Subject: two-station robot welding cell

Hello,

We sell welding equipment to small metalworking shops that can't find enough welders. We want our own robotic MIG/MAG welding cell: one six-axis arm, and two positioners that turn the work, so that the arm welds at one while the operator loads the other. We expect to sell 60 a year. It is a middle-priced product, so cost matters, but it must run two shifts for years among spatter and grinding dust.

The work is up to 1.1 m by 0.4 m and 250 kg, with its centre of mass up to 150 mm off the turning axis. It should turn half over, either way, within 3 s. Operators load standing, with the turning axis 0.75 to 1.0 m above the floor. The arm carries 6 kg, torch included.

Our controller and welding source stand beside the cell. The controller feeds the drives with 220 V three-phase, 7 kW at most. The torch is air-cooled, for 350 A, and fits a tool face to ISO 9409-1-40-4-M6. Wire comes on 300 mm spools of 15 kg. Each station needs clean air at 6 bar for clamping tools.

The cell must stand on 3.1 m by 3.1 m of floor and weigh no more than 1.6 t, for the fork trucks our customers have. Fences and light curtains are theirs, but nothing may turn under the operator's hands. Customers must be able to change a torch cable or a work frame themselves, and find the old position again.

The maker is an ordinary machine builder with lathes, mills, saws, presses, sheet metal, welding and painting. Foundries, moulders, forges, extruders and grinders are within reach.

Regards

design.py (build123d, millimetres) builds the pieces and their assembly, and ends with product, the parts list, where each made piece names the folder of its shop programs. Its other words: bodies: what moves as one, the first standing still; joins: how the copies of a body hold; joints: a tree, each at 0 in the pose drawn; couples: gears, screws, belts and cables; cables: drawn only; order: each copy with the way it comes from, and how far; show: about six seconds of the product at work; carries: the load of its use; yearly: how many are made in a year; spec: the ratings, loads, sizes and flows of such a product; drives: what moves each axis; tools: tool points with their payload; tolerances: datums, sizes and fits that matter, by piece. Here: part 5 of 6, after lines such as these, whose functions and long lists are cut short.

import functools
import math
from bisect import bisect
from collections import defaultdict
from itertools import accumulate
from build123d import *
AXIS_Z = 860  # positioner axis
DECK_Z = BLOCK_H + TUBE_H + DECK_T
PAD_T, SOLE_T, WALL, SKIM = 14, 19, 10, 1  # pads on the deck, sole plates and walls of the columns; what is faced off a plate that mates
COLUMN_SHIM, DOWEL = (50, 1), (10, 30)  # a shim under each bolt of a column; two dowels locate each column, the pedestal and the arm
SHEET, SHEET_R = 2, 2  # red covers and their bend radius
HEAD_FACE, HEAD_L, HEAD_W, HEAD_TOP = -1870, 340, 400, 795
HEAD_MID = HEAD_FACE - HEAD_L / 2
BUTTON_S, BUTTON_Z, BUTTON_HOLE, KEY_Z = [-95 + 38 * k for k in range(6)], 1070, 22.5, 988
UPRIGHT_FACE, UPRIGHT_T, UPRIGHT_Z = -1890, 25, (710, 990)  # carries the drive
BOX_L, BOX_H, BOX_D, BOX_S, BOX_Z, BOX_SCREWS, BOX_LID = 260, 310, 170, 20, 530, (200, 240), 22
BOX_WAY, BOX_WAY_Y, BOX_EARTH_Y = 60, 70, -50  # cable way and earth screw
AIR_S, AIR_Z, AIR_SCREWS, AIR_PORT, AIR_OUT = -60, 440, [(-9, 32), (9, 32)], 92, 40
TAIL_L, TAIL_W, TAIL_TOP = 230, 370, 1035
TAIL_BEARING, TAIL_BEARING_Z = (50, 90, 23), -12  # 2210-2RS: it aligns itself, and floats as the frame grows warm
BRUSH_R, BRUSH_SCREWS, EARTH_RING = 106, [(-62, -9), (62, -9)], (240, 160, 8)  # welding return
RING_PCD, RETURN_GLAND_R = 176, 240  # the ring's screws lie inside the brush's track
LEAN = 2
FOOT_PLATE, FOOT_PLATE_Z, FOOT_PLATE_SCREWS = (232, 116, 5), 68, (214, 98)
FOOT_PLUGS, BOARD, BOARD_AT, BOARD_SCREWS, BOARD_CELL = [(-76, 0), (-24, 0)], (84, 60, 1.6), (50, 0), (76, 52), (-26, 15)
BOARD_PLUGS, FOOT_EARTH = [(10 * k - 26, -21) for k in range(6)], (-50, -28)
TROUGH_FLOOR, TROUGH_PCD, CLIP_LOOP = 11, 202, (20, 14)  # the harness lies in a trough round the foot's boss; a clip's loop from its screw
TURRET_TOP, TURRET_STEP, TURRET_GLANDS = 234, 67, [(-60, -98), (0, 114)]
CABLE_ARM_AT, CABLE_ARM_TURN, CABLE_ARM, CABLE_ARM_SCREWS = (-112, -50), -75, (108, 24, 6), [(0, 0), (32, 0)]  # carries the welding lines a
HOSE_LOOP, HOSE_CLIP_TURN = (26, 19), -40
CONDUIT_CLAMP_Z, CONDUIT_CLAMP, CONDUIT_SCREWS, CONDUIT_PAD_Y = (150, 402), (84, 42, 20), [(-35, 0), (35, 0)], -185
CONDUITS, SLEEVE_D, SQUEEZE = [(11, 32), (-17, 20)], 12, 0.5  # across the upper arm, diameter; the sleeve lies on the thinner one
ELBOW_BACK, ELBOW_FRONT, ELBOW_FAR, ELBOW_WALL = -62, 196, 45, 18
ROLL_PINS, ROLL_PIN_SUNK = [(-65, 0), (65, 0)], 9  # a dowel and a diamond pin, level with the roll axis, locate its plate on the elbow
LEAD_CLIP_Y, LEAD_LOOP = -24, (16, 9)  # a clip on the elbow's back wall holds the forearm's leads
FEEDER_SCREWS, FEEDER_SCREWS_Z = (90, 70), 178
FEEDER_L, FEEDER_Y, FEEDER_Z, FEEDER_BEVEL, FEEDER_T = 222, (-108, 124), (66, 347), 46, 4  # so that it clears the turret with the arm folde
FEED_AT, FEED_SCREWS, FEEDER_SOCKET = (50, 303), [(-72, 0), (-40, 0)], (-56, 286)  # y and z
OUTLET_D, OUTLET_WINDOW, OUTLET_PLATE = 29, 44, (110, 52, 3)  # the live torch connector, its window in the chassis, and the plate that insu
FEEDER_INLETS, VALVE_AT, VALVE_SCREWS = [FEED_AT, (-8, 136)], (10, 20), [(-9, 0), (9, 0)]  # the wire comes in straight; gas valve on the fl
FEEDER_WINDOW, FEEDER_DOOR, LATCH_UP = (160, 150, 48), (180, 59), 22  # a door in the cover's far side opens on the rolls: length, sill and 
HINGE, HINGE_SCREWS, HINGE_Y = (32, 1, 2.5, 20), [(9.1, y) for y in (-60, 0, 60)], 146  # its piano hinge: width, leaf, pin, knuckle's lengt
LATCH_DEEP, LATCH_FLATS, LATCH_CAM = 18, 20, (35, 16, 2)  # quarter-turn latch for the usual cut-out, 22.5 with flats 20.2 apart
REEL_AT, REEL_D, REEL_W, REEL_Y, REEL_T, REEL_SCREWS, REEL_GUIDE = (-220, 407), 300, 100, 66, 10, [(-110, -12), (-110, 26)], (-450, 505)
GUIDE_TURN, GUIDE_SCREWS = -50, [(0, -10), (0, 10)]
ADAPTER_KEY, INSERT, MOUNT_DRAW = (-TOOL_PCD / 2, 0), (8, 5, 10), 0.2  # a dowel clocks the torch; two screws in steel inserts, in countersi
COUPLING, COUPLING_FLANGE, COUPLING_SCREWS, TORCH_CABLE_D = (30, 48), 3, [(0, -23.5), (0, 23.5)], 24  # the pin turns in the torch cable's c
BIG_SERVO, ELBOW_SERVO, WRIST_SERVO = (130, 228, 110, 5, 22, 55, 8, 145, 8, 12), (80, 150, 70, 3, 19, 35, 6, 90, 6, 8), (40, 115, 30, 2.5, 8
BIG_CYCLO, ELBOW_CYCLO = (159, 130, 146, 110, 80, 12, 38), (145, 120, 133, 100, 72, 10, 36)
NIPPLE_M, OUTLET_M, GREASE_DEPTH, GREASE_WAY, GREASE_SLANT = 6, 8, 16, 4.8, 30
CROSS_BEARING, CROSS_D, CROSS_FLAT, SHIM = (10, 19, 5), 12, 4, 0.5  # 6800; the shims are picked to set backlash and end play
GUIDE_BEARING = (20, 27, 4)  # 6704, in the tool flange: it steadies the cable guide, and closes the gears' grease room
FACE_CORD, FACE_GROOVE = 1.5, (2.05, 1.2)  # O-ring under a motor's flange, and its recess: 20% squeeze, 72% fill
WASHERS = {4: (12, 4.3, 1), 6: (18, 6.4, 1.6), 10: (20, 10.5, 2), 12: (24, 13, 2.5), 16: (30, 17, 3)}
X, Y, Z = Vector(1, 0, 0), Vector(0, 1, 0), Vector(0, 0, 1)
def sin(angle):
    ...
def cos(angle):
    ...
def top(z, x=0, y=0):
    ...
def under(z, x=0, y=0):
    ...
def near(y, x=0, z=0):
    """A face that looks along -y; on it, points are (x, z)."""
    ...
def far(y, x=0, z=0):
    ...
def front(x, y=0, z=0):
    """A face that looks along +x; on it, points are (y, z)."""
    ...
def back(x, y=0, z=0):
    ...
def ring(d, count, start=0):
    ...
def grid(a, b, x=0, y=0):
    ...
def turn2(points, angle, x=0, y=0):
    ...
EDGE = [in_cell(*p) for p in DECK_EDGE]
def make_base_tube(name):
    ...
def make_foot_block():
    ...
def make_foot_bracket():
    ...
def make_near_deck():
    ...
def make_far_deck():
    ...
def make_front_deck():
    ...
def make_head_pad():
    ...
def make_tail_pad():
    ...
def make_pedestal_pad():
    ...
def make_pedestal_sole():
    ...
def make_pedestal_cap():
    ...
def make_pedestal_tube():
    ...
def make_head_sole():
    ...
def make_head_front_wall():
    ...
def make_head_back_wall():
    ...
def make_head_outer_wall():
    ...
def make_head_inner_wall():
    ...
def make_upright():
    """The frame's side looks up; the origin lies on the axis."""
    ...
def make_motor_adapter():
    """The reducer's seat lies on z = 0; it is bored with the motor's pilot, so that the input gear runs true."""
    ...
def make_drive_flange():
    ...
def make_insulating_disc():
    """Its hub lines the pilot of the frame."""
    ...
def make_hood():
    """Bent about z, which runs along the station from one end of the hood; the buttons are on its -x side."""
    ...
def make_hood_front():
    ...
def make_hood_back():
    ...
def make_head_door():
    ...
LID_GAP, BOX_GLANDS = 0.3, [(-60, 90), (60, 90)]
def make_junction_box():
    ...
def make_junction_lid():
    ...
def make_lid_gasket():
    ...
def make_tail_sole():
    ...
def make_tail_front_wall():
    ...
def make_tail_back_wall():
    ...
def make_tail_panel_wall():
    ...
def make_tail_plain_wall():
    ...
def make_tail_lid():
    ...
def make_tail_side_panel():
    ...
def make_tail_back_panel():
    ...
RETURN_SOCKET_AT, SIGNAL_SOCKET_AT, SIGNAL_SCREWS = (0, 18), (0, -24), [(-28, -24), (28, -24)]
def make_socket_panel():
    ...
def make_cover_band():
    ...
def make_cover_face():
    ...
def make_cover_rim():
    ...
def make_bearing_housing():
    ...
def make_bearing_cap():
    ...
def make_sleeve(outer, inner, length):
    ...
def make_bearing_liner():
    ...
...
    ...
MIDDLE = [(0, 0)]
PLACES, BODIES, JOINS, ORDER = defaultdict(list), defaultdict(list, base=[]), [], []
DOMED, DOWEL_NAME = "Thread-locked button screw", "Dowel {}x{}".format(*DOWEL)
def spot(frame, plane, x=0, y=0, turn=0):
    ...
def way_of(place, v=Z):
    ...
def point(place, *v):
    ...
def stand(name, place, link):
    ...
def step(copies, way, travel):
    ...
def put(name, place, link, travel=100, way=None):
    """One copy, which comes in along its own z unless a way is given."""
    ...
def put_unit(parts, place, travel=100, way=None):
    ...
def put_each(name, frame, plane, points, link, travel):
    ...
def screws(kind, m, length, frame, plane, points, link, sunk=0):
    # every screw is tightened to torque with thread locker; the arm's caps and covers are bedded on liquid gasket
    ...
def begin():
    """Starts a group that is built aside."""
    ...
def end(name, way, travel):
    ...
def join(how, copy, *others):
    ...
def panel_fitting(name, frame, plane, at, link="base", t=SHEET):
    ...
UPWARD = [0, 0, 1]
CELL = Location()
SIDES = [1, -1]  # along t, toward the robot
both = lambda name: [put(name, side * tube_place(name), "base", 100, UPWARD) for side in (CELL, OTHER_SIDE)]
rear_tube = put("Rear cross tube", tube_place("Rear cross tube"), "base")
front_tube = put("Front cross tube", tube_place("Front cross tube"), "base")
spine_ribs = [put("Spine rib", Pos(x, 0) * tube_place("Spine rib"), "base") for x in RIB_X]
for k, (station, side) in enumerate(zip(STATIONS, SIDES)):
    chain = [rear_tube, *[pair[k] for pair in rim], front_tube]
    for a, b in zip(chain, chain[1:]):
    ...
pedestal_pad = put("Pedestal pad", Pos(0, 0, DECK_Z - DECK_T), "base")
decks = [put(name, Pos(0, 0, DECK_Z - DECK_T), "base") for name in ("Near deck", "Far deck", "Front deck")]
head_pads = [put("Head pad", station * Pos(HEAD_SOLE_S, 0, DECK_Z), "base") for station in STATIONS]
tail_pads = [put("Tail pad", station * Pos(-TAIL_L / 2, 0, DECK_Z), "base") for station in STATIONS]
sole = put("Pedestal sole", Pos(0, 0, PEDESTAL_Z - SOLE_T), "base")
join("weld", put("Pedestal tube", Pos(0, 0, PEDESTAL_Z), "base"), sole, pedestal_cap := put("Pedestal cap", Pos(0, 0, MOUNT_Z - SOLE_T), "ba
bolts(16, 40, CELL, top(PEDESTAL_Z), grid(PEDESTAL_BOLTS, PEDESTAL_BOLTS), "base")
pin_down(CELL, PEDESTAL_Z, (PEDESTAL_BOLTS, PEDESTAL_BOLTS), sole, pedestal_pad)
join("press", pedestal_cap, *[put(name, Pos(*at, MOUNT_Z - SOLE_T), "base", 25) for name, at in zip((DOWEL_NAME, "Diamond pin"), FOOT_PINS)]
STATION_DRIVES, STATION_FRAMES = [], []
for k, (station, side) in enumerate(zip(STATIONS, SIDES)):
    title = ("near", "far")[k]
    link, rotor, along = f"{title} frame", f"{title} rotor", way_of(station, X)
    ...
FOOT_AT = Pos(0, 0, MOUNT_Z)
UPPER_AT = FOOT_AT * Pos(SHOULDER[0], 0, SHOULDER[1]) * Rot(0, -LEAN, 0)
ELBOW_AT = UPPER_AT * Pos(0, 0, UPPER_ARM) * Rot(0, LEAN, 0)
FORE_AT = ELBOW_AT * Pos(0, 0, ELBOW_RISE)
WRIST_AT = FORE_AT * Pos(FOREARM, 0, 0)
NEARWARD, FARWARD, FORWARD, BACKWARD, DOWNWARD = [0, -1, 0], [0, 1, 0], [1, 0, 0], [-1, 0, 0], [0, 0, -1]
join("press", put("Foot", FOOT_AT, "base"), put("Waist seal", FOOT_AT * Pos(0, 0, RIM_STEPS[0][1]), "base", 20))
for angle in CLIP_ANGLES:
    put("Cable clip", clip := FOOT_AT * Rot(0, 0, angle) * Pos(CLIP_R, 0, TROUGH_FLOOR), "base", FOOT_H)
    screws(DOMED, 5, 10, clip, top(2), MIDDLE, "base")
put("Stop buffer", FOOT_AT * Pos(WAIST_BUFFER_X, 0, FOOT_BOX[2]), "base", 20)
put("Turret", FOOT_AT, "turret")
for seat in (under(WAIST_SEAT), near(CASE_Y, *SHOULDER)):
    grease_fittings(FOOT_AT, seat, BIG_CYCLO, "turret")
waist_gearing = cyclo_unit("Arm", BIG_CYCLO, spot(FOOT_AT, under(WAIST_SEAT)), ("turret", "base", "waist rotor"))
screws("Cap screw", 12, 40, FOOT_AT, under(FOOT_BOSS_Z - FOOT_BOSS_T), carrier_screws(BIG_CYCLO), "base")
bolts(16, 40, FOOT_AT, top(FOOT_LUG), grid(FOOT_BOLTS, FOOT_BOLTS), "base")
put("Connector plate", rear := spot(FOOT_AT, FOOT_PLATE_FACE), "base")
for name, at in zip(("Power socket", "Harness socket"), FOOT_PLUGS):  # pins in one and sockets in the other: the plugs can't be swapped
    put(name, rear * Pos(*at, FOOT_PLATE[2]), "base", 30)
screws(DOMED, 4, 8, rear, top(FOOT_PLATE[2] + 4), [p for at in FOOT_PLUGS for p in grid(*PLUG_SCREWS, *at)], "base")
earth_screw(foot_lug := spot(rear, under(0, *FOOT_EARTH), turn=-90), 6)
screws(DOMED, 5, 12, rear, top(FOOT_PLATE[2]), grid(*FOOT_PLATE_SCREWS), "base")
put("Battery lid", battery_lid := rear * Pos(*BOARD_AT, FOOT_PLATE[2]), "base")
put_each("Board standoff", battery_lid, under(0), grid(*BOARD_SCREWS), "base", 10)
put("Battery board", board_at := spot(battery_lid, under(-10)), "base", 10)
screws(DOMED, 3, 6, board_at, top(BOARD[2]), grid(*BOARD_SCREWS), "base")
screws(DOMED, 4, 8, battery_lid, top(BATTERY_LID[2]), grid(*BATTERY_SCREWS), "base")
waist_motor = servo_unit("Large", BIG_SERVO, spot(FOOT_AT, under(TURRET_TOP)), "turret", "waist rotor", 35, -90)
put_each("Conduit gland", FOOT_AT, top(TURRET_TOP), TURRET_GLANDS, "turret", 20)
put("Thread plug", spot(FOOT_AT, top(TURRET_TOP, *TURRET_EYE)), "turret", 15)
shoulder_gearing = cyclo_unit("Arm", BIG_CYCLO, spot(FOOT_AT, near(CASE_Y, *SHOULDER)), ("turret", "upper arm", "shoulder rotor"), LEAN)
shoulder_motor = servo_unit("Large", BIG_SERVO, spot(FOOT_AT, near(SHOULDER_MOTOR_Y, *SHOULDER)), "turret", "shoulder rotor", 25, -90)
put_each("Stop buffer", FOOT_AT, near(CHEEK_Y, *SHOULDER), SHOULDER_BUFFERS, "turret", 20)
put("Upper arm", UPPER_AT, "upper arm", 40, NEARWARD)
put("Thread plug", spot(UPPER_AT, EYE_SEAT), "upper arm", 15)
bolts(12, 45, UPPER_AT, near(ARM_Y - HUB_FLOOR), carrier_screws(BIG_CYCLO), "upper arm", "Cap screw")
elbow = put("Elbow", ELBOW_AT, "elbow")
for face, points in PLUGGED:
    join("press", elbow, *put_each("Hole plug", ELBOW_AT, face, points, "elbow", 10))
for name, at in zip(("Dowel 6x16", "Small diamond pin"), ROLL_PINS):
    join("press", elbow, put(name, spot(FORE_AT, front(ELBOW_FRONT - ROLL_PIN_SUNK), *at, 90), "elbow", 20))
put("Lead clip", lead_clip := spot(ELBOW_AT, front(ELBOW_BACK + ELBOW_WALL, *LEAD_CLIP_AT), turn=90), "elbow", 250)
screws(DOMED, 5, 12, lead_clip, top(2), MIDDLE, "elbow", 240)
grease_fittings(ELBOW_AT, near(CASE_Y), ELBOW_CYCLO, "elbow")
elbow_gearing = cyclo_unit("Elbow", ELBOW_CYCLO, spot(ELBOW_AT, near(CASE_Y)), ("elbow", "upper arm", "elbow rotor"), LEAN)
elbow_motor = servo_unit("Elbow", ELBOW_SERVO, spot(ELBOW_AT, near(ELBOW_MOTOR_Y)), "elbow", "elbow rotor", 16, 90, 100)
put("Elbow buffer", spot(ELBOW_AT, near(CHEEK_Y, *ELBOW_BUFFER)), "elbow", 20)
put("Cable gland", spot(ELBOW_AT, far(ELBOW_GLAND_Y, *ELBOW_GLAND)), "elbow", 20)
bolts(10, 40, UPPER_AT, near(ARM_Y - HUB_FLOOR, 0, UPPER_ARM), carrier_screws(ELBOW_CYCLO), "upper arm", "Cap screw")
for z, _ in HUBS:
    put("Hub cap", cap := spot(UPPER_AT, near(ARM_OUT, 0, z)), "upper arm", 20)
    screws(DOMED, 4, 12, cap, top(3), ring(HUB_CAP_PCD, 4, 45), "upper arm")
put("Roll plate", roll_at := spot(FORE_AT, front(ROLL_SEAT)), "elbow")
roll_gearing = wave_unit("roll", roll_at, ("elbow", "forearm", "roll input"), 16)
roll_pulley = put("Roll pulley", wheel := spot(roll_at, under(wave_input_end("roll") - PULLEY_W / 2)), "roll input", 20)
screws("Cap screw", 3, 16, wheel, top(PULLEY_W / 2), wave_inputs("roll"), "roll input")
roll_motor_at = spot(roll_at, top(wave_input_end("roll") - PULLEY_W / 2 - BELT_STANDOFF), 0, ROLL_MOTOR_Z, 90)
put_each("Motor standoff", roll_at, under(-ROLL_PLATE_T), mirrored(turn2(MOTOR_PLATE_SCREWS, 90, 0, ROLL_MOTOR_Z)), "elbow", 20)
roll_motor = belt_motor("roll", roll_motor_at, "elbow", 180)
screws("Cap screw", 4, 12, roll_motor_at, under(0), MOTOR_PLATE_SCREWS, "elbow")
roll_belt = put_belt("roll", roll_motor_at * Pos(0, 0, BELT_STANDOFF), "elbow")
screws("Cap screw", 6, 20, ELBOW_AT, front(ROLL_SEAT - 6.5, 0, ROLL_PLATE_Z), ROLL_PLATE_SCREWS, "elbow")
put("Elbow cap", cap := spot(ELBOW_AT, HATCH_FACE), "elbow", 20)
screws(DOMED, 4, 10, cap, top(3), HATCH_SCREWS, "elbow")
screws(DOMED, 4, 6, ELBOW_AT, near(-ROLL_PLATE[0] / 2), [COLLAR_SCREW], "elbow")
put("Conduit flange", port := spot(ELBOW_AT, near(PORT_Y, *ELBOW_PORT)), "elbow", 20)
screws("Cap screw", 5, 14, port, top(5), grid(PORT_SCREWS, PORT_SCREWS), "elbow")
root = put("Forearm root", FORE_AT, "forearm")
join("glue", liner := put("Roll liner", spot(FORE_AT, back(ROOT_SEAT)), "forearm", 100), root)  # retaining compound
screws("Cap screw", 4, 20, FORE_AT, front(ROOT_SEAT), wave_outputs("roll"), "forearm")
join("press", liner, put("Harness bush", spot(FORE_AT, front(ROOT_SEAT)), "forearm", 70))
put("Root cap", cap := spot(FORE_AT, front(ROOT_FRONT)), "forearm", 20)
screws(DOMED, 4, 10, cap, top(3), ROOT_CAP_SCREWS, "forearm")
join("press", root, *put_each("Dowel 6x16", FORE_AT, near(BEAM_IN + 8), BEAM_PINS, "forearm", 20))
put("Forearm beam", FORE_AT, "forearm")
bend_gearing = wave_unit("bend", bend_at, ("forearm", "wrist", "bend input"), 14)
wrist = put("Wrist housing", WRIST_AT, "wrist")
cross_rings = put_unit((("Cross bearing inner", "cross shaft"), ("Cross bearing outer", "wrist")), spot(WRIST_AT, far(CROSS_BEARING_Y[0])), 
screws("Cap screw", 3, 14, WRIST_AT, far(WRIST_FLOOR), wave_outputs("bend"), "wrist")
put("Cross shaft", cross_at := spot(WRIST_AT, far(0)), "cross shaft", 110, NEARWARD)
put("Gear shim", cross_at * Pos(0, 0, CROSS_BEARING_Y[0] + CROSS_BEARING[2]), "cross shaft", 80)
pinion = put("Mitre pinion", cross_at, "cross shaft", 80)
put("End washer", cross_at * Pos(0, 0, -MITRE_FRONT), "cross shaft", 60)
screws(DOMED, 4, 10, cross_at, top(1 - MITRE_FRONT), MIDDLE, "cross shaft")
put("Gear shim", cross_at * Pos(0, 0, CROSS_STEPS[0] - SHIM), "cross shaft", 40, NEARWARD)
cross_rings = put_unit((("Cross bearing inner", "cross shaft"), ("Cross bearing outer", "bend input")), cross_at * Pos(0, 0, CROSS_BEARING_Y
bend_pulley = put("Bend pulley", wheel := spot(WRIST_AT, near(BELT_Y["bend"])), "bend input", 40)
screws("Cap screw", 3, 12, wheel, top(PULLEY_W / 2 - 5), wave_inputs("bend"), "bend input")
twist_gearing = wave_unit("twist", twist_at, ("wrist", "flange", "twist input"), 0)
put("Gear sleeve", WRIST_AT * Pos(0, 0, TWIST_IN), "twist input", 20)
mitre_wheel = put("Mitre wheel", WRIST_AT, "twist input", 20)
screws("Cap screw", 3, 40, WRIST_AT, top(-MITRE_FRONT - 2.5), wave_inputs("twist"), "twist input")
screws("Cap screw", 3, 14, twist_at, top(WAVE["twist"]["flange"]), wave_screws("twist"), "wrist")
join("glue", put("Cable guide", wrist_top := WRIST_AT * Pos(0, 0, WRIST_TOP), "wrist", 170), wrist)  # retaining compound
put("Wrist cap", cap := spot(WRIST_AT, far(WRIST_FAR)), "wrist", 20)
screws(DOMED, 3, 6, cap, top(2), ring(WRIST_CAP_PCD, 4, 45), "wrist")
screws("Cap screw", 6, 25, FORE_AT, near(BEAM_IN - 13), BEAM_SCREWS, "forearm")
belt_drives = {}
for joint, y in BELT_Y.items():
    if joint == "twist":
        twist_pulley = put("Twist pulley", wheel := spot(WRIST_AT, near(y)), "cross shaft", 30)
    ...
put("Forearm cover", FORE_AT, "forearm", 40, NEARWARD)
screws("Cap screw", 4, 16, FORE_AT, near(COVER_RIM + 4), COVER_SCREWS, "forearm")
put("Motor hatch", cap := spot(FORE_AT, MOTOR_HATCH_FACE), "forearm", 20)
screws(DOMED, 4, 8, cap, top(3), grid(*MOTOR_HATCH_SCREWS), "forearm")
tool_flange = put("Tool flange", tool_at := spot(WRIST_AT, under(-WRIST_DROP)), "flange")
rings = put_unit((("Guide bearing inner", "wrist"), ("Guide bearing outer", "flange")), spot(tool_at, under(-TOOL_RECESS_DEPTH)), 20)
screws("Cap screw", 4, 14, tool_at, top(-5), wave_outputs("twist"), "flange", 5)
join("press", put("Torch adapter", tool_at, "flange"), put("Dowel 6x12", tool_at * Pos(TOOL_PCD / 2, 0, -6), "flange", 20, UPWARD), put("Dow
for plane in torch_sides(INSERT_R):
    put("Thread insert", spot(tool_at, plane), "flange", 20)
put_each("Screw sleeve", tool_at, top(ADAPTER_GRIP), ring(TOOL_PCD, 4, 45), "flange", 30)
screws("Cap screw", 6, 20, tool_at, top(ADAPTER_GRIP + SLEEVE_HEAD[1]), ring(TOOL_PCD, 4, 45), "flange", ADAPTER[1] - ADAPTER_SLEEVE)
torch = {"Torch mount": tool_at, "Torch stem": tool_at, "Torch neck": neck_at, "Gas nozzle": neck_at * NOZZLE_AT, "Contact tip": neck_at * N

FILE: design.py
step([stand(name, place, "flange") for name, place in torch.items()], DOWNWARD, 190)
for plane in torch_sides(MOUNT_SINK_R + MOUNT_DRAW):
    screws("Countersunk screw", 5, 16, tool_at, plane, MIDDLE, "flange")
put("Torch coupling", wrist_top, "wrist", 60)  # the cable is changed from above, and the torch from below: neither end passes the wrist
screws(DOMED, 4, 12, wrist_top, top(COUPLING_FLANGE), COUPLING_SCREWS, "wrist")

# wire feeder, reel and conduits
feeder_at = ELBOW_AT * Pos(ELBOW_BACK - FEEDER_L / 2, FEEDER_MID, FEEDER_Z[0])
begin()
put("Feeder chassis", feeder_at, "elbow")
put("Feed drive", feed_at := spot(ELBOW_AT, front(ELBOW_BACK - FEEDER_T, *FEED_AT)), "elbow", 30, BACKWARD)
put("Outlet insulator", feed_at * Pos(0, 0, FEEDER_T), "elbow", 30)
put_each("Large washer", feed_at, top(FEEDER_T + OUTLET_PLATE[2]), FEED_SCREWS, "elbow", 10)
screws(DOMED, 6, 16, feed_at, top(FEEDER_T + OUTLET_PLATE[2] + WASHERS[6][2]), FEED_SCREWS, "elbow")
panel_fitting("Welding socket", ELBOW_AT, front(ELBOW_BACK), [FEEDER_SOCKET], "elbow", FEEDER_T)
put("Gas valve", valve_at := feeder_at * Pos(*VALVE_AT, FEEDER_T), "elbow", 70)
screws(DOMED, 4, 10, valve_at, under(-FEEDER_T), VALVE_SCREWS, "elbow")
end("feeder", BACKWARD, 40)
screws("Cap screw", 6, 16, ELBOW_AT, back(ELBOW_BACK - FEEDER_T, 0, FEEDER_SCREWS_Z), grid(*FEEDER_SCREWS), "elbow")
begin()
put("Feeder back", wall := spot(feeder_at, back(FEEDER_T - FEEDER_L / 2)), "elbow")
panel_fitting("Cable gland", ELBOW_AT, back(ELBOW_BACK - FEEDER_L), [(-y, z) for y, z in FEEDER_INLETS], "elbow", FEEDER_T)
end("feeder back", BACKWARD, 20)
screws(DOMED, 4, 8, wall, top(FEEDER_T), FEEDER_BACK_SCREWS, "elbow")
begin()
put("Feeder cover", cover_at := spot(feeder_at, front(-FEEDER_L / 2)), "elbow")
begin()
hinge_at, latch_at = spot(cover_at, FAR_WALL), spot(cover_at, LATCH_FACE)
join("glue", put("Feeder door", cover_at, "feeder door"), put("Door strip", latch_at * Pos(FEEDER_DOOR[1] - LATCH_UP - 5.5, 0, -COVER_T), "feeder door", 10, way_of(latch_at, -Z)))
latch = put_unit((("Latch housing", "feeder door"), ("Latch knob", "door latch")), latch_at, 30)
put("Panel nut", spot(latch_at, under(-COVER_T), turn=30), "feeder door", 20)
put_unit((("Fixed hinge leaf", "elbow"), ("Moving hinge leaf", "feeder door")), hinge_at, 10, NEARWARD)
screws(DOMED, 3, 6, hinge_at, top(HINGE[1] + COVER_T), HINGE_SCREWS, "feeder door")
put_each("Nut M3", hinge_at, under(0), HINGE_SCREWS, "feeder door", 10)
end("feeder door", FARWARD, 60)
screws(DOMED, 3, 6, hinge_at, top(HINGE[1]), turn2(HINGE_SCREWS, 180), "elbow")
put_each("Nut M3", hinge_at, under(-COVER_T), turn2(HINGE_SCREWS, 180), "elbow", 10)
put("Latch cam", latch_at, "door latch", 10, way_of(latch_at, -Z))
put("End washer", cam_back := spot(latch_at, under(CAM_SEAT - LATCH_CAM[2])), "door latch", 10)
screws(DOMED, 4, 8, cam_back, top(1), MIDDLE, "door latch")
end("feeder cover", UPWARD, 300)
for plane in (near(-FEEDER_W / 2), far(FEEDER_W / 2)):
    screws(DOMED, 4, 6, feeder_at, plane, [(x, z * plane.y_dir.Z) for x, z in FEEDER_COVER_SCREWS], "elbow")
put("Reel bracket", FOOT_AT * Pos(0, 0, TURRET_TOP), "turret", 20)
screws("Cap screw", 8, 20, FOOT_AT, top(TURRET_TOP + REEL_T), REEL_SCREWS, "turret")
reel = put_unit((("Reel hub", "turret"), ("Wire reel", "reel")), reel_at := spot(FOOT_AT, far(REEL_Y, *REEL_AT), turn=180), 20)
screws("Cap screw", 6, 20, FOOT_AT, near(REEL_Y - REEL_T, *REEL_AT), ring(44, 3, 90), "turret")
put("Wire guide", guide_at := spot(FOOT_AT, far(REEL_Y, *REEL_GUIDE), turn=-GUIDE_TURN), "turret", 20)
screws("Cap screw", 5, 20, FOOT_AT, near(REEL_Y - REEL_T, *REEL_GUIDE), turn2(GUIDE_SCREWS, GUIDE_TURN), "turret")
put("Cable arm", cable_arm := spot(FOOT_AT, top(TURRET_TOP, *CABLE_ARM_AT), turn=CABLE_ARM_TURN), "turret", 20)
screws("Cap screw", 6, 16, cable_arm, top(CABLE_ARM[2]), CABLE_ARM_SCREWS, "turret")
put("Hose clip", hose_clip := spot(cable_arm, top(CABLE_ARM[2], CABLE_ARM[0]), turn=180 + HOSE_CLIP_TURN), "turret", 20)
screws(DOMED, 5, 10, hose_clip, top(2), MIDDLE, "turret")
for z in CONDUIT_CLAMP_Z:
    put("Conduit clamp", spot(UPPER_AT, Plane((0, CONDUIT_PAD_Y, z + CONDUIT_CLAMP[2] / 2), X, -Z)), "upper arm", 50, NEARWARD)
    screws("Cap screw", 6, 55, UPPER_AT, near(CONDUIT_PAD_Y - CONDUIT_CLAMP[1], 0, z), CONDUIT_SCREWS, "upper arm")


# ---------------------------------------------------------------- joints and drives
JOINTS, COUPLES, DRIVES = [], [], []


def hinge(name, on, moves, place, axis=Z, span=None, **words):
    JOINTS.append({"name": name, "type": "hinge", "on": on, "moves": moves, "at": point(place), "axis": way_of(place, axis), **({"range": span} if span else {}), **words})


def drive(joint, motor, rated, peak, speed, **words):
    DRIVES.append({"joint": joint, "by": motor[:2], "rated": rated, "peak": peak, "speed": speed, "brake": True, **words})


def geared(follower, joint, ratio, between):
    COUPLES.append({"follows": follower, "drive": joint, "ratio": ratio, "between": between, "unit": True})


# Each axis has its whole range; the controller's zones keep arm and torch off the stations, the turret and the pedestal, and the feeder off the wire guide.
hinge("waist", "base", "turret", FOOT_AT, Z, [-165, 165])
hinge("shoulder", "turret", "upper arm", UPPER_AT, Y, [LEAN - 75, LEAN + 135])
hinge("elbow", "upper arm", "elbow", ELBOW_AT, Y, [-170 - LEAN, 83 - LEAN])
hinge("roll", "elbow", "forearm", FORE_AT, X, [-180, 180])
hinge("bend", "forearm", "wrist", WRIST_AT, Y, [-220, 40])
hinge("twist", "wrist", "flange", tool_at, Z, [-360, 360])
hinge("reel", "turret", "reel", reel_at, holds_by=reel)
hinge("feeder door", "elbow", "feeder door", hinge_at * Pos(0, 0, KNUCKLE_R), -Y, [0, 160], after={"door latch": 90}, holds_by="hand")
hinge("door latch", "feeder door", "door latch", latch_at, Z, [0, 90], holds_by=latch)
for joint, on, place, axis, ratio, motor, gears, rating in (
        ("waist", "turret", FOOT_AT, Z, -121, waist_motor, waist_gearing, (412, 1029, 175)), ("shoulder", "turret", UPPER_AT, Y, 121, shoulder_motor, shoulder_gearing, (412, 1029, 175)),
        ("elbow", "elbow", ELBOW_AT, Y, -121, elbow_motor, elbow_gearing, (167, 412, 185))):
    hinge(f"{joint} rotor", on, f"{joint} rotor", place, axis)
    geared(f"{joint} rotor", joint, ratio, [gears[2], gears[1]])
    drive(joint, motor, *rating)
for title, seat, motor, gears in STATION_DRIVES:
    hinge(f"{title} frame", "base", f"{title} frame", seat, Z, [-180, 180])
    hinge(f"{title} rotor", "base", f"{title} rotor", seat)
    geared(f"{title} rotor", f"{title} frame", 153, [gears[2], gears[1]])
    drive(f"{title} frame", motor, 412, 1029, 78)
for joint, on, place, axis, ratio, gears in (("roll", "elbow", FORE_AT, X, -80, roll_gearing), ("bend", "forearm", WRIST_AT, Y, -80, bend_gearing), ("twist", "wrist", tool_at, Z, -50, twist_gearing)):
    hinge(f"{joint} input", on, f"{joint} input", place, axis)
    geared(f"{joint} input", joint, ratio, [gears[2], gears[1]])
hinge("cross shaft", "wrist", "cross shaft", WRIST_AT, Y)
COUPLES.append({"follows": "cross shaft", "drive": "twist input", "ratio": 1, "between": [pinion, mitre_wheel]})
# The sealed wrist units drag 0.25, 0.13 and 0.18 N m at welding speed, which leaves 26, 36 and 14 N m of the motors' rated torque at roll, bend and twist.
# At full speed they drag twice that, for the second or two of a move, which the motors' 1.7 N m peak covers.
for joint, on, axis, driver, wheel, (place, motor, belt), rating, words in (
        ("roll", "elbow", Z, "roll input", roll_pulley, (roll_motor_at, roll_motor, roll_belt), (22, 66, 330), {}), ("bend", "forearm", -Z, "bend input", bend_pulley, belt_drives["bend"], (22, 43, 360), {}),
        ("twist", "forearm", -Z, "cross shaft", twist_pulley, belt_drives["twist"], (11, 33, 600), {"with": "bend"})):
    hinge(f"{joint} rotor", on, f"{joint} rotor", place, axis)
    COUPLES.append({"follows": f"{joint} rotor", "drive": driver, "between": [motor[2], wheel], "belt": belt})
    drive(joint, motor, *rating, **words)


# ---------------------------------------------------------------- cables
CABLES = []


def run(link, frame, *points):
    """Points of a cable's way on one link; three more numbers give the heading there."""
    return [(link, (frame * Pos(p[:3])).position, Vector(way_of(frame, p[3:])) if p[3:] else None) for p in points]


def headed(way):
    at = [p for _, p, _ in way]
    legs = [(b - a).normalized() for a, b in zip(at, at[1:])]
    return [(link, p, (v or before + after).normalized()) for (link, p, v), before, after in zip(way, legs[:1] + legs, legs + legs[-1:])]


def cable(d, way, finish="black rubber"):
    CABLES.append({"d": d, "finish": finish, "through": [[link, [round(c, 1) for c in p], [round(c, 3) for c in v]] for link, p, v in headed(way)]})


def strands(way, offsets):
    """Ways that lie side by side along one way."""
    out, across = [[] for _ in offsets], Vector(0.1, 0.2, 1)
    for link, p, v in headed(way):
        across = (across - v * across.dot(v)).normalized()
        for strand, (a, b) in zip(out, offsets):
            strand.append((link, p + across * a + v.cross(across) * b, v))
    return out


def plug(link, name, number, servo, encoder):
    """The end of a lead, in a servo's power or encoder plug."""
    frame, length = servo[:2]
    return run(link, PLACES[name][number], (0.7 * frame if frame > 40 else frame / 2 + 2, 0, -(0.89 if encoder else 0.6) * length, -1, 0, 0))


def round_waist(r, angle, z, turning=0, rising=0):
    return (r * cos(angle), r * sin(angle), z, *((-turning * sin(angle), turning * cos(angle), rising) if turning or rising else ()))


def service_loop(side):
    """One turn in the foot's box: it pays out 250, so that the connector plate can be laid down and wired."""
    x, y, r = -195, 60, 40
    return [(x + r * sin(90 * k), side * (y - r * cos(90 * k)), 86 - 11 * k, cos(90 * k), side * sin(90 * k), -0.15) for k in range(5)]


def waist_loop(r, low, gland):
    """Round a service loop, through a clip, along the foot's trough, and back in a rolling loop to a gland of the turret."""
    out = math.degrees(math.atan2(gland[1], gland[0])) % 360
    turning = 1 if out < 180 else -1
    back_at = 180 + turning * 130
    return (run("base", FOOT_AT, *service_loop(-turning), round_waist(TROUGH_PCD / 2, 180 + turning * 45, TROUGH_FLOOR + CLIP_LOOP[1], turning), *[round_waist(r, 180 + turning * a, low, turning) for a in (90, 130)],
                round_waist(r, back_at + turning * 25, low + 50, 0, 1), round_waist(r, back_at, low + 100, -turning))
            + run("turret", FOOT_AT, *[round_waist(r, back_at + (out + turning * 28 - back_at) * f, low + 100, -turning) for f in (0.25, 0.5, 0.75, 1)], (*gland, TURRET_TOP - 30, 0, 0, 1), (*gland, TURRET_TOP + 34, 0, 0, 1)))


def pole(encoder, motor, across=0):
    """Where a motor's lead leaves the power socket or the encoder socket, inside the foot."""
    return run("base", rear, (FOOT_PLUGS[encoder][0] + across, 10 * motor - 25, FOOT_PLATE[2] - PLUG_IN, 0, 0, -1))


def up_the_arm(x, out):
    return run("upper arm", UPPER_AT, *[(x, CONDUIT_PAD_Y - out, z, 0, 0, 1) for z in (CONDUIT_CLAMP_Z[0] - 12, CONDUIT_CLAMP_Z[1] + 12)])


# waist and shoulder motors
WAIST_LEADS = strands(waist_loop(92, 30, TURRET_GLANDS[1]), ring(13, 4, 45))
for lead, d, number, encoder, bends in zip(WAIST_LEADS, (9, 6, 9, 6), (2, 2, 3, 3), (0, 1, 0, 1), ([(0, 132, 335)], [(-12, 142, 330), (-4, 132, 415)], [(50, 112, 300), (120, 110, 256), (160, 109, 256)], [(40, 135, 296), (110, 170, 262), (160, 175, 266)])):
    cable(d, pole(encoder, number - 2) + lead + run("turret", FOOT_AT, *bends) + plug("turret", "Large servo", number, BIG_SERVO, encoder))

# the conduit, and the leads in it: elbow, roll, bend and twist motors
PORT_MOUTH = (PORT_BEND * (1 - cos(70)) * cos(PORT_TURN), PORT_BEND * (1 - cos(70)) * sin(PORT_TURN), 5 + PORT_BEND * sin(70), -sin(70) * cos(PORT_TURN), -sin(70) * sin(PORT_TURN), -cos(70))
CONDUIT = (run("turret", FOOT_AT, (*TURRET_GLANDS[0], TURRET_TOP + 34, 0, 0, 1), (-22, -150, 328), (50, -212, 300)) + run("upper arm", UPPER_AT, (-40, -232, -62), (2, -214, 55)) + up_the_arm(CONDUITS[0][0], CONDUITS[0][1] / 2)
           + run("upper arm", UPPER_AT, (2, -212, 478), (-18, -216, 548)) + run("elbow", ELBOW_AT, (24, -200, 104)) + run("elbow", port, PORT_MOUTH))
cable(CONDUITS[0][1], CONDUIT)
ARM_WAY = waist_loop(122, 42, TURRET_GLANDS[0])[:-1] + CONDUIT + run("elbow", port, (0, 0, 0, 0, 0, -1), (0, 0, -22, 0, 0, -1))
ARM_LEADS = [pole(k % 2, 2 + k // 2) + lead for k, lead in enumerate(strands(ARM_WAY, ring(15, 8)))]
for lead, d, encoder in zip(ARM_LEADS, (6, 4), (0, 1)):
    x, z = ELBOW_GLAND[0] + 6 * encoder - 3, ELBOW_GLAND[1]
    cable(d, lead + run("elbow", ELBOW_AT, (95, -20, 185), (x + 6, 20, z + 20), (x, 55, z, 0, 1, 0), (x, ELBOW_GLAND_Y + 24, z, 0, 1, 0), (20, 118 + 14 * encoder, 118), (0, 75 + 34 * encoder, 84)) + plug("elbow", "Elbow servo", 0, ELBOW_SERVO, encoder))
for lead, d, encoder in zip(ARM_LEADS[2:], (5, 4), (0, 1)):
    x = plug("elbow", "Wrist servo", 0, WRIST_SERVO, encoder)[0][1].X - ELBOW_AT.position.X
    cable(d, lead + run("elbow", ELBOW_AT, (x + 18, -40, 160), (x, -35, 112, 0, 0, -1), (x, -17, 94, 0, 1, 0)) + plug("elbow", "Wrist servo", 0, WRIST_SERVO, encoder))
# The forearm's leads go back to the clip, and from there straight along the roll axis to the bush in the liner: they twist over 240 of free length.
LEAD_TURN_X = ELBOW_BACK + ELBOW_WALL + LEAD_LOOP[1] - LEAD_CLIP_Y - 3

ROLL_WAY = (run("elbow", FORE_AT, (110, -32, -20, -1, 0, 0), (LEAD_TURN_X, 2 * LEAD_CLIP_Y, 0, -1, 0, 0)) + run("elbow", lead_clip, *[(-LEAD_LOOP[0], y, LEAD_LOOP[1], 0, -1, 0) for y in (3, -3)])
            + run("elbow", FORE_AT, (LEAD_TURN_X, 0, 0, 1, 0, 0)) + run("forearm", FORE_AT, (ROOT_SEAT, 0, 0, 1, 0, 0)))
for lead, through, d, number, encoder in zip(ARM_LEADS[4:], strands(ROLL_WAY, ring(8, 4, 45)), (5, 4, 5, 4), (1, 1, 2, 2), (0, 1, 0, 1)):
    link, at, _ = plug("forearm", "Wrist servo", number, WRIST_SERVO, encoder)[0]  # angled plugs, which look up into the well under the hatch
    cable(d, lead + through + run("forearm", FORE_AT, (268, at.Y / 2, -26), (292, at.Y, -49, 1, 0, 0)) + [(link, at + Z * (d / 2), X)])
# a twin lead from the battery to each encoder's poles; their loop lets the lid come out 150 and turn over
BATTERY_LOOP = run("base", board_at, (28, 0, 38, 0, 1, 0), (0, 28, 43, -1, 0, 0), (-28, 0, 48, 0, -1, 0), (0, -28, 53, 1, 0, 0), (28, 0, 58, 0, 1, 0), (0, 28, 62, -1, 0, 0))
for k, ((x, y), loop) in enumerate(zip(BOARD_PLUGS, strands(BATTERY_LOOP, ring(6, 6)))):
    cable(2.5, run("base", board_at, (x + 1, y, BOARD[2] + 4, 0, 0, 1)) + loop + [(link, p, -v) for link, p, v in pole(1, k, 10)])
EARTH = "#8fb020 plastic"
cable(3.5, run("base", foot_lug, (LUG_L, 0, TOOTHED_T + 2.7, 1, 0, 0), (38, -3, 23, 0, -0.2, 1), (20, -10, 42, -1, -0.2, 0), (3, -15, 25, 0, -0.1, -1)) + [(link, p, -v) for link, p, v in pole(0, 0, 10)], EARTH)

# welding: current, gas, control leads and wire to the feeder, and the torch cable from it.
# The lines to the arm are clipped to the turret above the foot's box and hang free from there; as the waist turns they ride over the box, and draw on the slack that lies on the deck.
FLOOR_Z = DECK_Z + 13
WELD_WAY, SLEEVE_WAY = strands(
    run("base", CELL, (EDGE[0][0], -150, FLOOR_Z, 1, 0, 0), (-580, -170, FLOOR_Z), (-450, -300, FLOOR_Z), (-580, -430, FLOOR_Z), (-710, -320, FLOOR_Z + 8), (-600, -205, FLOOR_Z + 24),
        (-400, -200, FLOOR_Z + 30), (-235, -230, 340), (-170, -215, 600), (-165, -175, 840))
    + run("turret", hose_clip, (-HOSE_LOOP[0], 80, HOSE_LOOP[1] - 80, 0, 0, 1), (-HOSE_LOOP[0], 0, HOSE_LOOP[1], 0, -1, 0)) + run("turret", FOOT_AT, (10, -250, 268)), [(0, -6), (0, 10)])
weld_x, weld_d = CONDUITS[1]
cable(weld_d, WELD_WAY + run("upper arm", UPPER_AT, (-72, -250, -50), (-32, -208, 60)) + up_the_arm(weld_x, weld_d / 2) + run("upper arm", UPPER_AT, (-28, -205, 478), (-50, -208, 555))
      + run("elbow", ELBOW_AT, (10, -180, 140), (40, -120, 245), (ELBOW_BACK + 10, *FEEDER_SOCKET, -1, 0, 0)))
cable(15, run("elbow", ELBOW_AT, (ELBOW_BACK - 30, *FEEDER_SOCKET, -1, 0, 0), (-124, -36, 294)) + run("elbow", feed_at, (-41, -3, -66, 1, 0, 0)))
FEEDER_BACK = ELBOW_BACK - FEEDER_L
SLEEVE = (SLEEVE_WAY + run("upper arm", UPPER_AT, (-84, -263, -44), (-36, -225, 60)) + up_the_arm(weld_x, weld_d + SLEEVE_D / 2 - SQUEEZE)
          + run("upper arm", UPPER_AT, (-58, -222, 485)) + run("elbow", ELBOW_AT, (-190, -190, 25), (-380, -100, 60), (-410, -20, 115), (FEEDER_BACK - 22, *FEEDER_INLETS[1], 1, 0, 0), (FEEDER_BACK + 12, *FEEDER_INLETS[1], 1, 0, 0)))
cable(SLEEVE_D, SLEEVE)
gas_hose, valve_lead, motor_lead, sensor_lead = strands(SLEEVE, ring(6, 4))
cable(5, gas_hose + run("elbow", valve_at, (-VALVE_PORT[0], 0, VALVE_PORT[1], 1, 0, 0)))
cable(5, run("elbow", valve_at, (VALVE_PORT[0], 0, VALVE_PORT[1], 1, 0, 0), (70, 12, 60)) + run("elbow", feed_at, (4, -49, -8, 0, 1, 0)))
cable(3, valve_lead + run("elbow", valve_at, (-30, -14, 72), (0, 0, 48, 0, 0, -1)))
cable(4, motor_lead + run("elbow", feed_at, (-76, -125, -150), (-76, -72, -110, 0, 1, 0)))
cable(3, sensor_lead + run("elbow", feed_at, (-64, -135, -70), (-64, -49, -8, 0, 1, 0)))
cable(1, run("turret", reel_at, ((REEL_D / 2 - 21.5) * cos(-38), (REEL_D / 2 - 21.5) * sin(-38), 56)) + run("turret", guide_at, (12, 0, 56, -1, 0, 0)), "copper")  # the wire
# the liner's loop stays within 540 of the waist axis, 100 clear of the circle that a frame sweeps
cable(10, run("turret", guide_at, (12, 0, 56, -1, 0, 0), (-12, 0, 56, -1, 0, 0)) + run("turret", CELL, (-495, 85, 1340), (-510, 5, 1320), (-525, -22, 1197), (-495, -45, 1055), (-410, -55, 980), (-332, -62, 1046), (-322, -55, 1250))
      + run("elbow", CELL, (-345, -20, 1540), (-340, 10, 1780)) + run("elbow", ELBOW_AT, (-440, 30, 240), (FEEDER_BACK - 22, *FEED_AT, 1, 0, 0)) + run("elbow", feed_at, (0, 0, -170, 0, 0, 1)))
# The torch cable ends in its coupling on the wrist, so the twist axis doesn't wring it. Its bow on the far side is the slack for roll and bend
TORCH_BEND = 3 * TORCH_CABLE_D
cable(TORCH_CABLE_D, run("elbow", ELBOW_AT, (ELBOW_BACK + 21, *FEED_AT, 1, 0, 0), (42, 90, 318), (81, 190, 315), (119, 276, 251)) + run("forearm", FORE_AT, (167, 263, -17), (224, 162, -40), (375, 49, 61), (522, 8, 90))
      + run("wrist", wrist_top, (-TORCH_BEND, 0, COUPLING_FLANGE + TORCH_BEND, 1, 0, 0), (0, 0, COUPLING_FLANGE, 0, 0, -1)))

# from the controller to the foot
for (x, _), d, y in zip(FOOT_PLUGS, (22, 16), (-60, -100)):
    cable(d, run("base", CELL, (EDGE[0][0], y, FLOOR_Z, 1, 0, 0), (-850, y + 90, FLOOR_Z + 24), (-700, -x, 300), (-590, -x, 700)) + run("base", rear, (x, 0, FOOT_PLATE[2] + PLUG_H, 0, 0, -1)))

# stations
for k, ((head, box, lid, air, face, panel), side) in enumerate(zip(STATION_FRAMES, SIDES)):
    into_box = lambda x, y: run("base", box, (x, BOX_WAY_Y + y, -30, 0, 0, 1), (x, BOX_WAY_Y + y, 20, 0, 0, 1), (x, 0, 85), (x, 23 - BOX_SCREWS[1] / 2, 30, 0, -1, 0))
    for d, encoder in ((9, 0), (6, 1)):
        s = UPRIGHT_FACE - BIG_CYCLO[6] - HEAD_MID - (0.89 if encoder else 0.6) * BIG_SERVO[1]
        cable(d, run("base", head, (s, 0, AXIS_Z + 0.7 * BIG_SERVO[0], 0, 0, 1), (s, side * 50, 1010), (s, side * 110, 960), (s, side * 120, 740)) + into_box(24 * encoder - 12, 14))
    for i, (s, z) in enumerate([(side * BUTTON_S[0], KEY_Z), *[(s, BUTTON_Z) for s in BUTTON_S]]):
        x = 6 * i - 18
        cable(5, run("base", head, (s, side * (43 - HEAD_W / 2), z, 0, side, 0), (s - 10, -side * 125, z - 70), (x, -side * 105, 760), (x + BOX_S, side * 40, 610)) + into_box(x, -10))
    cable(3.5, run("base", box, (LUG_L, BOX_EARTH_Y, SHEET + TOOTHED_T + 2.7, 1, 0, 0), (62, BOX_EARTH_Y - 10, 18), (78, 23 - BOX_SCREWS[1] / 2, 30, 0, -1, 0)), EARTH)
    cable(3.5, run("base", lid, (LUG_L, BOX_EARTH_Y, SHEET + TOOTHED_T + 2.7, 1, 0, 0), (70, BOX_EARTH_Y, 25)) + run("base", box, (100, 110, 90), (100, 20, 45), (66, 23 - BOX_SCREWS[1] / 2, 30, 0, -1, 0)), EARTH)  # long enough to lay the lid aside
    for (x, out), d in zip(BOX_GLANDS, (13, 10)):
        cable(d, run("base", CELL, (EDGE[0][0], -side * (330 - x / 3), FLOOR_Z, 1, 0, 0)) + run("base", box, (x, FLOOR_Z + 2 - BOX_Z, out + 170, 0, 0, -1), (x, -BOX_H / 2 - 90, out + 10), (x, -BOX_H / 2 - 22, out, 0, 1, 0),
                                                                                          (x, 10 - BOX_H / 2, out, 0, 1, 0), (x, -BOX_SCREWS[1] / 2 + 6, SHEET + 44, 0, 0, -1)))
    for d, x, at, deep in ((16, -2, RETURN_SOCKET_AT, 28), (4, 9, SIGNAL_SOCKET_AT, 14)):  # welding return, and the arc's voltage sense
        low = -RETURN_GLAND_R
        cable(d, run("base", face, (x, -BRUSH_R - 38, 70, 0, -1, 0), (x, low + 36, 76), (x, low, 34, 0, 0, -1), (x, low, -12, 0, 0, -1), (x, low - 60, -85), (x - 40, low - 160, -TAIL_L / 2)) + run("base", panel, (*at, -deep, 0, 0, 1)))
    cable(10, run("base", air, (-420, 6 - AIR_Z, 160, 1, 0, 0), (-250, -250, 110), (-160, -50, 45), (-AIR_PORT, 0, AIR_OUT, 1, 0, 0)))  # air, from the shop's line to the filter


def placed(name, piece):
    return [place * piece for place in PLACES[name]]


if __name__ == "__main__":
    assembly = Compound(children=[
        *placed("Rear cross tube", make_base_tube("Rear cross tube")),  # Rear cross tube
        *placed("Head back tube", make_base_tube("Head back tube")),  # Head back tube
        *placed("Head outer tube", make_base_tube("Head outer tube")),  # Head outer tube
        *placed("Head front tube", make_base_tube("Head front tube")),  # Head front tube
        *placed("Head diagonal tube", make_base_tube("Head diagonal tube")),  # Head diagonal tube
        *placed("Waist tube", make_base_tube("Waist tube")),  # Waist tube
        *placed("Tail diagonal tube", make_base_tube("Tail diagonal tube")),  # Tail diagonal tube
        *placed("Tail front tube", make_base_tube("Tail front tube")),  # Tail front tube
        *placed("Tail outer tube", make_base_tube("Tail outer tube")),  # Tail outer tube
        *placed("Tail back tube", make_base_tube("Tail back tube")),  # Tail back tube
        *placed("Front cross tube", make_base_tube("Front cross tube")),  # Front cross tube
        *placed("Spine tube", make_base_tube("Spine tube")),  # Spine tube
        *placed("Head rib", make_base_tube("Head rib")),  # Head rib
        *placed("Rear rib", make_base_tube("Rear rib")),  # Rear rib
        *placed("Front rib", make_base_tube("Front rib")),  # Front rib
        *placed("Tail rib", make_base_tube("Tail rib")),  # Tail rib
        *placed("Spine rib", make_base_tube("Spine rib")),  # Spine rib
        *placed("Foot bracket", make_foot_bracket()),  # Foot bracket
        *placed("Foot block", make_foot_block()),  # Foot block
        *placed("Near deck", make_near_deck()),  # Near deck
        *placed("Far deck", make_far_deck()),  # Far deck
        *placed("Front deck", make_front_deck()),  # Front deck
        *placed("Pedestal pad", make_pedestal_pad()),  # Pedestal pad
        *placed("Head pad", make_head_pad()),  # Head pad
        *placed("Tail pad", make_tail_pad()),  # Tail pad
        *placed("Pedestal sole", make_pedestal_sole()),  # Pedestal sole
        *placed("Pedestal tube", make_pedestal_tube()),  # Pedestal tube
        *placed("Pedestal cap", make_pedestal_cap()),  # Pedestal cap
        *placed("Column shim", make_column_shim()),  # Column shim
        *placed("Diamond pin", make_diamond_pin(*DOWEL, SOLE_T)),  # Diamond pin
        *placed("Pull dowel", make_pull_dowel()),  # Pull dowel
        *placed("Head sole", make_head_sole()),  # Head sole
        *placed("Head outer wall", make_head_outer_wall()),  # Head outer wall
        *placed("Head inner wall", make_head_inner_wall()),  # Head inner wall
        *placed("Upright", make_upright()),  # Upright
        *placed("Head front wall", make_head_front_wall()),  # Head front wall
        *placed("Head back wall", make_head_back_wall()),  # Head back wall
        *placed("Motor adapter", make_motor_adapter()),  # Motor adapter
        *placed("Grease nipple", make_grease_nipple()),  # Grease nipple
        *placed("Grease plug", make_set_screw(OUTLET_M, 8)),  # Grease plug
        *placed("Positioner reducer case", make_cyclo_case(BIG_CYCLO)),  # Positioner reducer case
        *placed("Positioner reducer carrier", make_cyclo_carrier(BIG_CYCLO)),  # Positioner reducer carrier
        *placed("Positioner reducer input gear", make_cyclo_input(BIG_CYCLO, BIG_SERVO)),  # Positioner reducer input gear
        *placed("Large O-ring", make_ring_seal(BIG_CYCLO[1] - 2 * SEAL_GROOVE, SEAL_CORD)),  # Large O-ring
        *placed("Large motor seal", make_ring_seal(BIG_SERVO[2], FACE_CORD)),  # Large motor seal
        *placed("Large servo", make_servo_case(BIG_SERVO)),  # Large servo
        *placed("Large servo rotor", make_servo_rotor(BIG_SERVO)),  # Large servo rotor
        *placed("Hood", make_hood()),  # Hood
        *placed("Hood front", make_hood_front()),  # Hood front
        *placed("Hood back", make_hood_back()),  # Hood back
        *placed("Legend holder", make_legend_holder()),  # Legend holder
        *placed("Push button", make_push_button()),  # Push button
        *placed("Panel nut", make_panel_nut()),  # Panel nut
        *placed("Stop button", make_stop_button()),  # Stop button
        *placed("Key switch", make_key_switch()),  # Key switch
        *placed("Head door", make_head_door()),  # Head door
        *placed("Air unit", make_air_unit()),  # Air unit
        *placed("Junction box", make_junction_box()),  # Junction box
        *placed("Cable grommet", make_cable_grommet()),  # Cable grommet
        *placed("Toothed washer", make_sleeve(8, 4.3, TOOTHED_T)),  # Toothed washer
        *placed("Earth lug", make_earth_lug()),  # Earth lug
        *placed("Mounting rail", make_mounting_rail()),  # Mounting rail
        *placed("Terminal strip", make_terminal_strip()),  # Terminal strip
        *placed("Cable gland", make_cable_gland()),  # Cable gland
        *placed("Junction lid", make_junction_lid()),  # Junction lid
        *placed("Lid gasket", make_lid_gasket()),  # Lid gasket
        *placed("Drive flange", make_drive_flange()),  # Drive flange
        *placed("Insulating disc", make_insulating_disc()),  # Insulating disc
        *placed("Insulating bush", make_insulating_bush()),  # Insulating bush
        *placed("Frame side", make_frame_side()),  # Frame side
        *placed("Frame end", make_frame_end()),  # Frame end
        *placed("Fixture plate", make_fixture_plate()),  # Fixture plate
        *placed("End plate", make_end_plate()),  # End plate
        *placed("Drive end plate", make_drive_end_plate()),  # Drive end plate
        *placed("Frame gusset", make_frame_gusset()),  # Frame gusset
        *placed("Clamp riser", make_riser("Clamp riser")),  # Clamp riser
        *placed("Toggle clamp", make_toggle_clamp()),  # Toggle clamp
        *placed("Clamp grip", make_clamp_grip()),  # Clamp grip
        *placed("Tall clamp riser", make_riser("Tall clamp riser")),  # Tall clamp riser
        *placed("Contact shim", make_contact_shim()),  # Contact shim
        *placed("Rest block", make_rest_block("Rest block")),  # Rest block
        *placed("Low rest block", make_rest_block("Low rest block")),  # Low rest block
        *placed("Saddle", make_saddle()),  # Saddle
        *placed("Locating pin", make_locating_pin()),  # Locating pin
        *placed("Tail sole", make_tail_sole()),  # Tail sole
        *placed("Tail front wall", make_tail_front_wall()),  # Tail front wall
        *placed("Tail back wall", make_tail_back_wall()),  # Tail back wall
        *placed("Tail panel wall", make_tail_panel_wall()),  # Tail panel wall
        *placed("Tail plain wall", make_tail_plain_wall()),  # Tail plain wall
        *placed("Brush holder", make_brush_holder()),  # Brush holder
        *placed("Return brush", make_brush()),  # Return brush
        *placed("Conduit gland", make_conduit_gland()),  # Conduit gland
        *placed("Tail spindle", make_tail_spindle()),  # Tail spindle
        *placed("Tail flange", make_tail_flange()),  # Tail flange

        *placed("Earth ring", make_earth_ring()),  # Earth ring
        *placed("Bearing cap", make_bearing_cap()),  # Bearing cap
        *placed("Tail bearing inner", make_bearing_inner(TAIL_BEARING)),  # Tail bearing inner
        *placed("Tail bearing outer", make_bearing_outer(TAIL_BEARING)),  # Tail bearing outer
        *placed("Bearing housing", make_bearing_housing()),  # Bearing housing
        *placed("Bearing liner", make_bearing_liner()),  # Bearing liner
        *placed("Lock nut", make_lock_nut()),  # Lock nut
        *placed("Tail lid", make_tail_lid()),  # Tail lid
        *placed("Tail side panel", make_tail_side_panel()),  # Tail side panel
        *placed("Tail back panel", make_tail_back_panel()),  # Tail back panel
        *placed("Socket panel", make_socket_panel()),  # Socket panel
        *placed("Welding socket", make_welding_socket()),  # Welding socket
        *placed("Socket nut", make_panel_nut(32, 36)),  # Socket nut
        *placed("Signal socket", make_signal_socket()),  # Signal socket
        *placed("Cover rim", make_cover_rim()),  # Cover rim
        *placed("Cover band", make_cover_band()),  # Cover band
        *placed("Cover face", make_cover_face()),  # Cover face
        *placed("Foot", make_foot()),  # Foot
        *placed("Cable clip", make_cable_clip(*CLIP_LOOP)),  # Cable clip
        *placed("Stop buffer", make_buffer("Stop buffer")),  # Stop buffer
        *placed("Waist seal", make_waist_seal()),  # Waist seal
        *placed("Thread plug", make_thread_plug()),  # Thread plug
        *placed("Turret", make_turret()),  # Turret
        *placed("Arm reducer case", make_cyclo_case(BIG_CYCLO)),  # Arm reducer case
        *placed("Arm reducer carrier", make_cyclo_carrier(BIG_CYCLO)),  # Arm reducer carrier
        *placed("Arm reducer input gear", make_cyclo_input(BIG_CYCLO, BIG_SERVO)),  # Arm reducer input gear
        *placed("Connector plate", make_connector_plate()),  # Connector plate
        *placed("Power socket", make_harness_socket()),  # Power socket
        *placed("Harness socket", make_harness_socket()),  # Harness socket
        *placed("Battery lid", make_battery_lid()),  # Battery lid
        *placed("Board standoff", make_standoff(3, 10, 4)),  # Board standoff
        *placed("Battery board", make_battery_board()),  # Battery board
        *placed("Upper arm", make_upper_arm()),  # Upper arm
        *placed("Elbow", make_elbow()),  # Elbow
        *placed("Hole plug", make_hole_plug()),  # Hole plug
        *placed("Small diamond pin", make_diamond_pin(6, 16, ROLL_PIN_SUNK)),  # Small diamond pin
        *placed("Lead clip", make_cable_clip(*LEAD_LOOP)),  # Lead clip
        *placed("Elbow buffer", make_buffer("Elbow buffer")),  # Elbow buffer
        *placed("Elbow reducer case", make_cyclo_case(ELBOW_CYCLO)),  # Elbow reducer case
        *placed("Elbow reducer carrier", make_cyclo_carrier(ELBOW_CYCLO)),  # Elbow reducer carrier
        *placed("Elbow reducer input gear", make_cyclo_input(ELBOW_CYCLO, ELBOW_SERVO)),  # Elbow reducer input gear
        *placed("Small O-ring", make_ring_seal(ELBOW_CYCLO[1] - 2 * SEAL_GROOVE, SEAL_CORD)),  # Small O-ring
        *placed("Elbow motor seal", make_ring_seal(ELBOW_SERVO[2], FACE_CORD)),  # Elbow motor seal
        *placed("Elbow servo", make_servo_case(ELBOW_SERVO)),  # Elbow servo
        *placed("Elbow servo rotor", make_servo_rotor(ELBOW_SERVO)),  # Elbow servo rotor
        *placed("Hub cap", make_hub_cap()),  # Hub cap
        *placed("Roll plate", make_roll_plate()),  # Roll plate
        *placed("Roll reducer housing", make_wave_housing("roll")),  # Roll reducer housing
        *placed("Roll reducer output", make_wave_output("roll")),  # Roll reducer output
        *placed("Roll reducer input", make_wave_input("roll")),  # Roll reducer input
        *placed("Roll pulley", make_roll_pulley()),  # Roll pulley
        *placed("Motor standoff", make_standoff(4, 40, 8)),  # Motor standoff
        *placed("Motor plate", make_motor_plate()),  # Motor plate
        *placed("Wrist servo", make_servo_case(WRIST_SERVO)),  # Wrist servo
        *placed("Wrist servo rotor", make_servo_rotor(WRIST_SERVO)),  # Wrist servo rotor
        *placed("Motor pulley", make_motor_pulley()),  # Motor pulley
        *placed("Roll belt", make_belt("roll")),  # Roll belt
        *placed("Elbow cap", make_elbow_cap()),  # Elbow cap
        *placed("Conduit flange", make_conduit_flange()),  # Conduit flange
        *placed("Forearm root", make_forearm_root()),  # Forearm root
        *placed("Roll liner", make_roll_liner()),  # Roll liner
        *placed("Harness bush", make_harness_bush()),  # Harness bush
        *placed("Root cap", make_root_cap()),  # Root cap
        *placed("Forearm beam", make_forearm_beam()),  # Forearm beam
        *placed("Bend reducer housing", make_wave_housing("bend")),  # Bend reducer housing
        *placed("Bend reducer output", make_wave_output("bend")),  # Bend reducer output
        *placed("Bend reducer input", make_wave_input("bend")),  # Bend reducer input
        *placed("Wrist housing", make_wrist_housing()),  # Wrist housing
        *placed("Cross bearing inner", make_bearing_inner(CROSS_BEARING)),  # Cross bearing inner
        *placed("Cross bearing outer", make_bearing_outer(CROSS_BEARING)),  # Cross bearing outer
        *placed("Cross shaft", make_cross_shaft()),  # Cross shaft
        *placed("Gear shim", make_sleeve(13, 10.05, SHIM)),  # Gear shim
        *placed("Mitre pinion", make_mitre_pinion()),  # Mitre pinion
        *placed("End washer", make_washer(4)),  # End washer
        *placed("Bend pulley", make_bend_pulley()),  # Bend pulley
        *placed("Twist reducer housing", make_wave_housing("twist")),  # Twist reducer housing
        *placed("Twist reducer output", make_wave_output("twist")),  # Twist reducer output
        *placed("Twist reducer input", make_wave_input("twist")),  # Twist reducer input
        *placed("Gear sleeve", make_gear_sleeve()),  # Gear sleeve
        *placed("Mitre wheel", make_mitre_wheel()),  # Mitre wheel
        *placed("Cable guide", make_cable_guide()),  # Cable guide
        *placed("Wrist cap", make_wrist_cap()),  # Wrist cap
        *placed("Bend belt", make_belt("bend")),  # Bend belt
        *placed("Twist pulley", make_twist_pulley()),  # Twist pulley
        *placed("Twist belt", make_belt("twist")),  # Twist belt
        *placed("Forearm cover", make_forearm_cover()),  # Forearm cover
        *placed("Motor hatch", make_motor_hatch()),  # Motor hatch
        *placed("Tool flange", make_tool_flange()),  # Tool flange
        *placed("Guide bearing inner", make_bearing_inner(GUIDE_BEARING)),  # Guide bearing inner
        *placed("Guide bearing outer", make_bearing_outer(GUIDE_BEARING)),  # Guide bearing outer
        *placed("Torch adapter", make_torch_adapter()),  # Torch adapter
        *placed("Screw sleeve", make_screw_sleeve()),  # Screw sleeve
        *placed("Thread insert", make_thread_insert()),  # Thread insert
        *placed("Torch mount", make_torch_mount()),  # Torch mount
        *placed("Torch stem", make_torch_stem()),  # Torch stem
        *placed("Torch coupling", make_torch_coupling()),  # Torch coupling
        *placed("Torch neck", make_torch_neck()),  # Torch neck
        *placed("Gas nozzle", make_gas_nozzle()),  # Gas nozzle
        *placed("Contact tip", make_contact_tip()),  # Contact tip
        *placed("Feeder chassis", make_feeder_chassis()),  # Feeder chassis
        *placed("Feed drive", make_feed_drive()),  # Feed drive
        *placed("Outlet insulator", make_outlet_insulator()),  # Outlet insulator
        *placed("Large washer", make_washer(6)),  # Large washer
        *placed("Gas valve", make_gas_valve()),  # Gas valve
        *placed("Feeder back", make_feeder_back()),  # Feeder back
        *placed("Feeder cover", make_feeder_cover()),  # Feeder cover
        *placed("Feeder door", make_feeder_door()),  # Feeder door
        *placed("Door strip", make_door_strip()),  # Door strip
        *placed("Fixed hinge leaf", make_hinge_leaf(-1)),  # Fixed hinge leaf
        *placed("Moving hinge leaf", make_hinge_leaf(1)),  # Moving hinge leaf
        *placed("Latch housing", make_latch_housing()),  # Latch housing
        *placed("Latch knob", make_latch_knob()),  # Latch knob
        *placed("Latch cam", make_latch_cam()),  # Latch cam
        *placed("Reel bracket", make_reel_bracket()),  # Reel bracket
        *placed("Reel hub", make_reel_hub()),  # Reel hub
        *placed("Wire reel", make_wire_reel()),  # Wire reel
        *placed("Wire guide", make_wire_guide()),  # Wire guide
        *placed("Cable arm", make_cable_arm()),  # Cable arm
        *placed("Hose clip", make_cable_clip(*HOSE_LOOP)),  # Hose clip
        *placed("Conduit clamp", make_conduit_clamp()),  # Conduit clamp
        *placed("Cap screw M3x12", make_cap_screw(3, 12)),  # Cap screw M3x12
        *placed("Cap screw M3x14", make_cap_screw(3, 14)),  # Cap screw M3x14
        *placed("Cap screw M3x16", make_cap_screw(3, 16)),  # Cap screw M3x16
        *placed("Cap screw M3x40", make_cap_screw(3, 40)),  # Cap screw M3x40
        *placed("Cap screw M4x10", make_cap_screw(4, 10)),  # Cap screw M4x10
        *placed("Cap screw M4x12", make_cap_screw(4, 12)),  # Cap screw M4x12
        *placed("Cap screw M4x14", make_cap_screw(4, 14)),  # Cap screw M4x14
        *placed("Cap screw M4x16", make_cap_screw(4, 16)),  # Cap screw M4x16
        *placed("Cap screw M4x20", make_cap_screw(4, 20)),  # Cap screw M4x20
        *placed("Cap screw M5x14", make_cap_screw(5, 14)),  # Cap screw M5x14
        *placed("Cap screw M5x20", make_cap_screw(5, 20)),  # Cap screw M5x20
        *placed("Cap screw M5x50", make_cap_screw(5, 50)),  # Cap screw M5x50
        *placed("Cap screw M5x75", make_cap_screw(5, 75)),  # Cap screw M5x75
        *placed("Cap screw M6x12", make_cap_screw(6, 12)),  # Cap screw M6x12
        *placed("Cap screw M6x16", make_cap_screw(6, 16)),  # Cap screw M6x16
        *placed("Cap screw M6x20", make_cap_screw(6, 20)),  # Cap screw M6x20
        *placed("Cap screw M6x25", make_cap_screw(6, 25)),  # Cap screw M6x25
        *placed("Cap screw M6x30", make_cap_screw(6, 30)),  # Cap screw M6x30
        *placed("Cap screw M6x35", make_cap_screw(6, 35)),  # Cap screw M6x35
        *placed("Cap screw M6x55", make_cap_screw(6, 55)),  # Cap screw M6x55
        *placed("Cap screw M8x20", make_cap_screw(8, 20)),  # Cap screw M8x20
        *placed("Cap screw M8x25", make_cap_screw(8, 25)),  # Cap screw M8x25
        *placed("Cap screw M8x35", make_cap_screw(8, 35)),  # Cap screw M8x35
        *placed("Cap screw M10x30", make_cap_screw(10, 30)),  # Cap screw M10x30
        *placed("Cap screw M10x40", make_cap_screw(10, 40)),  # Cap screw M10x40
        *placed("Cap screw M12x35", make_cap_screw(12, 35)),  # Cap screw M12x35
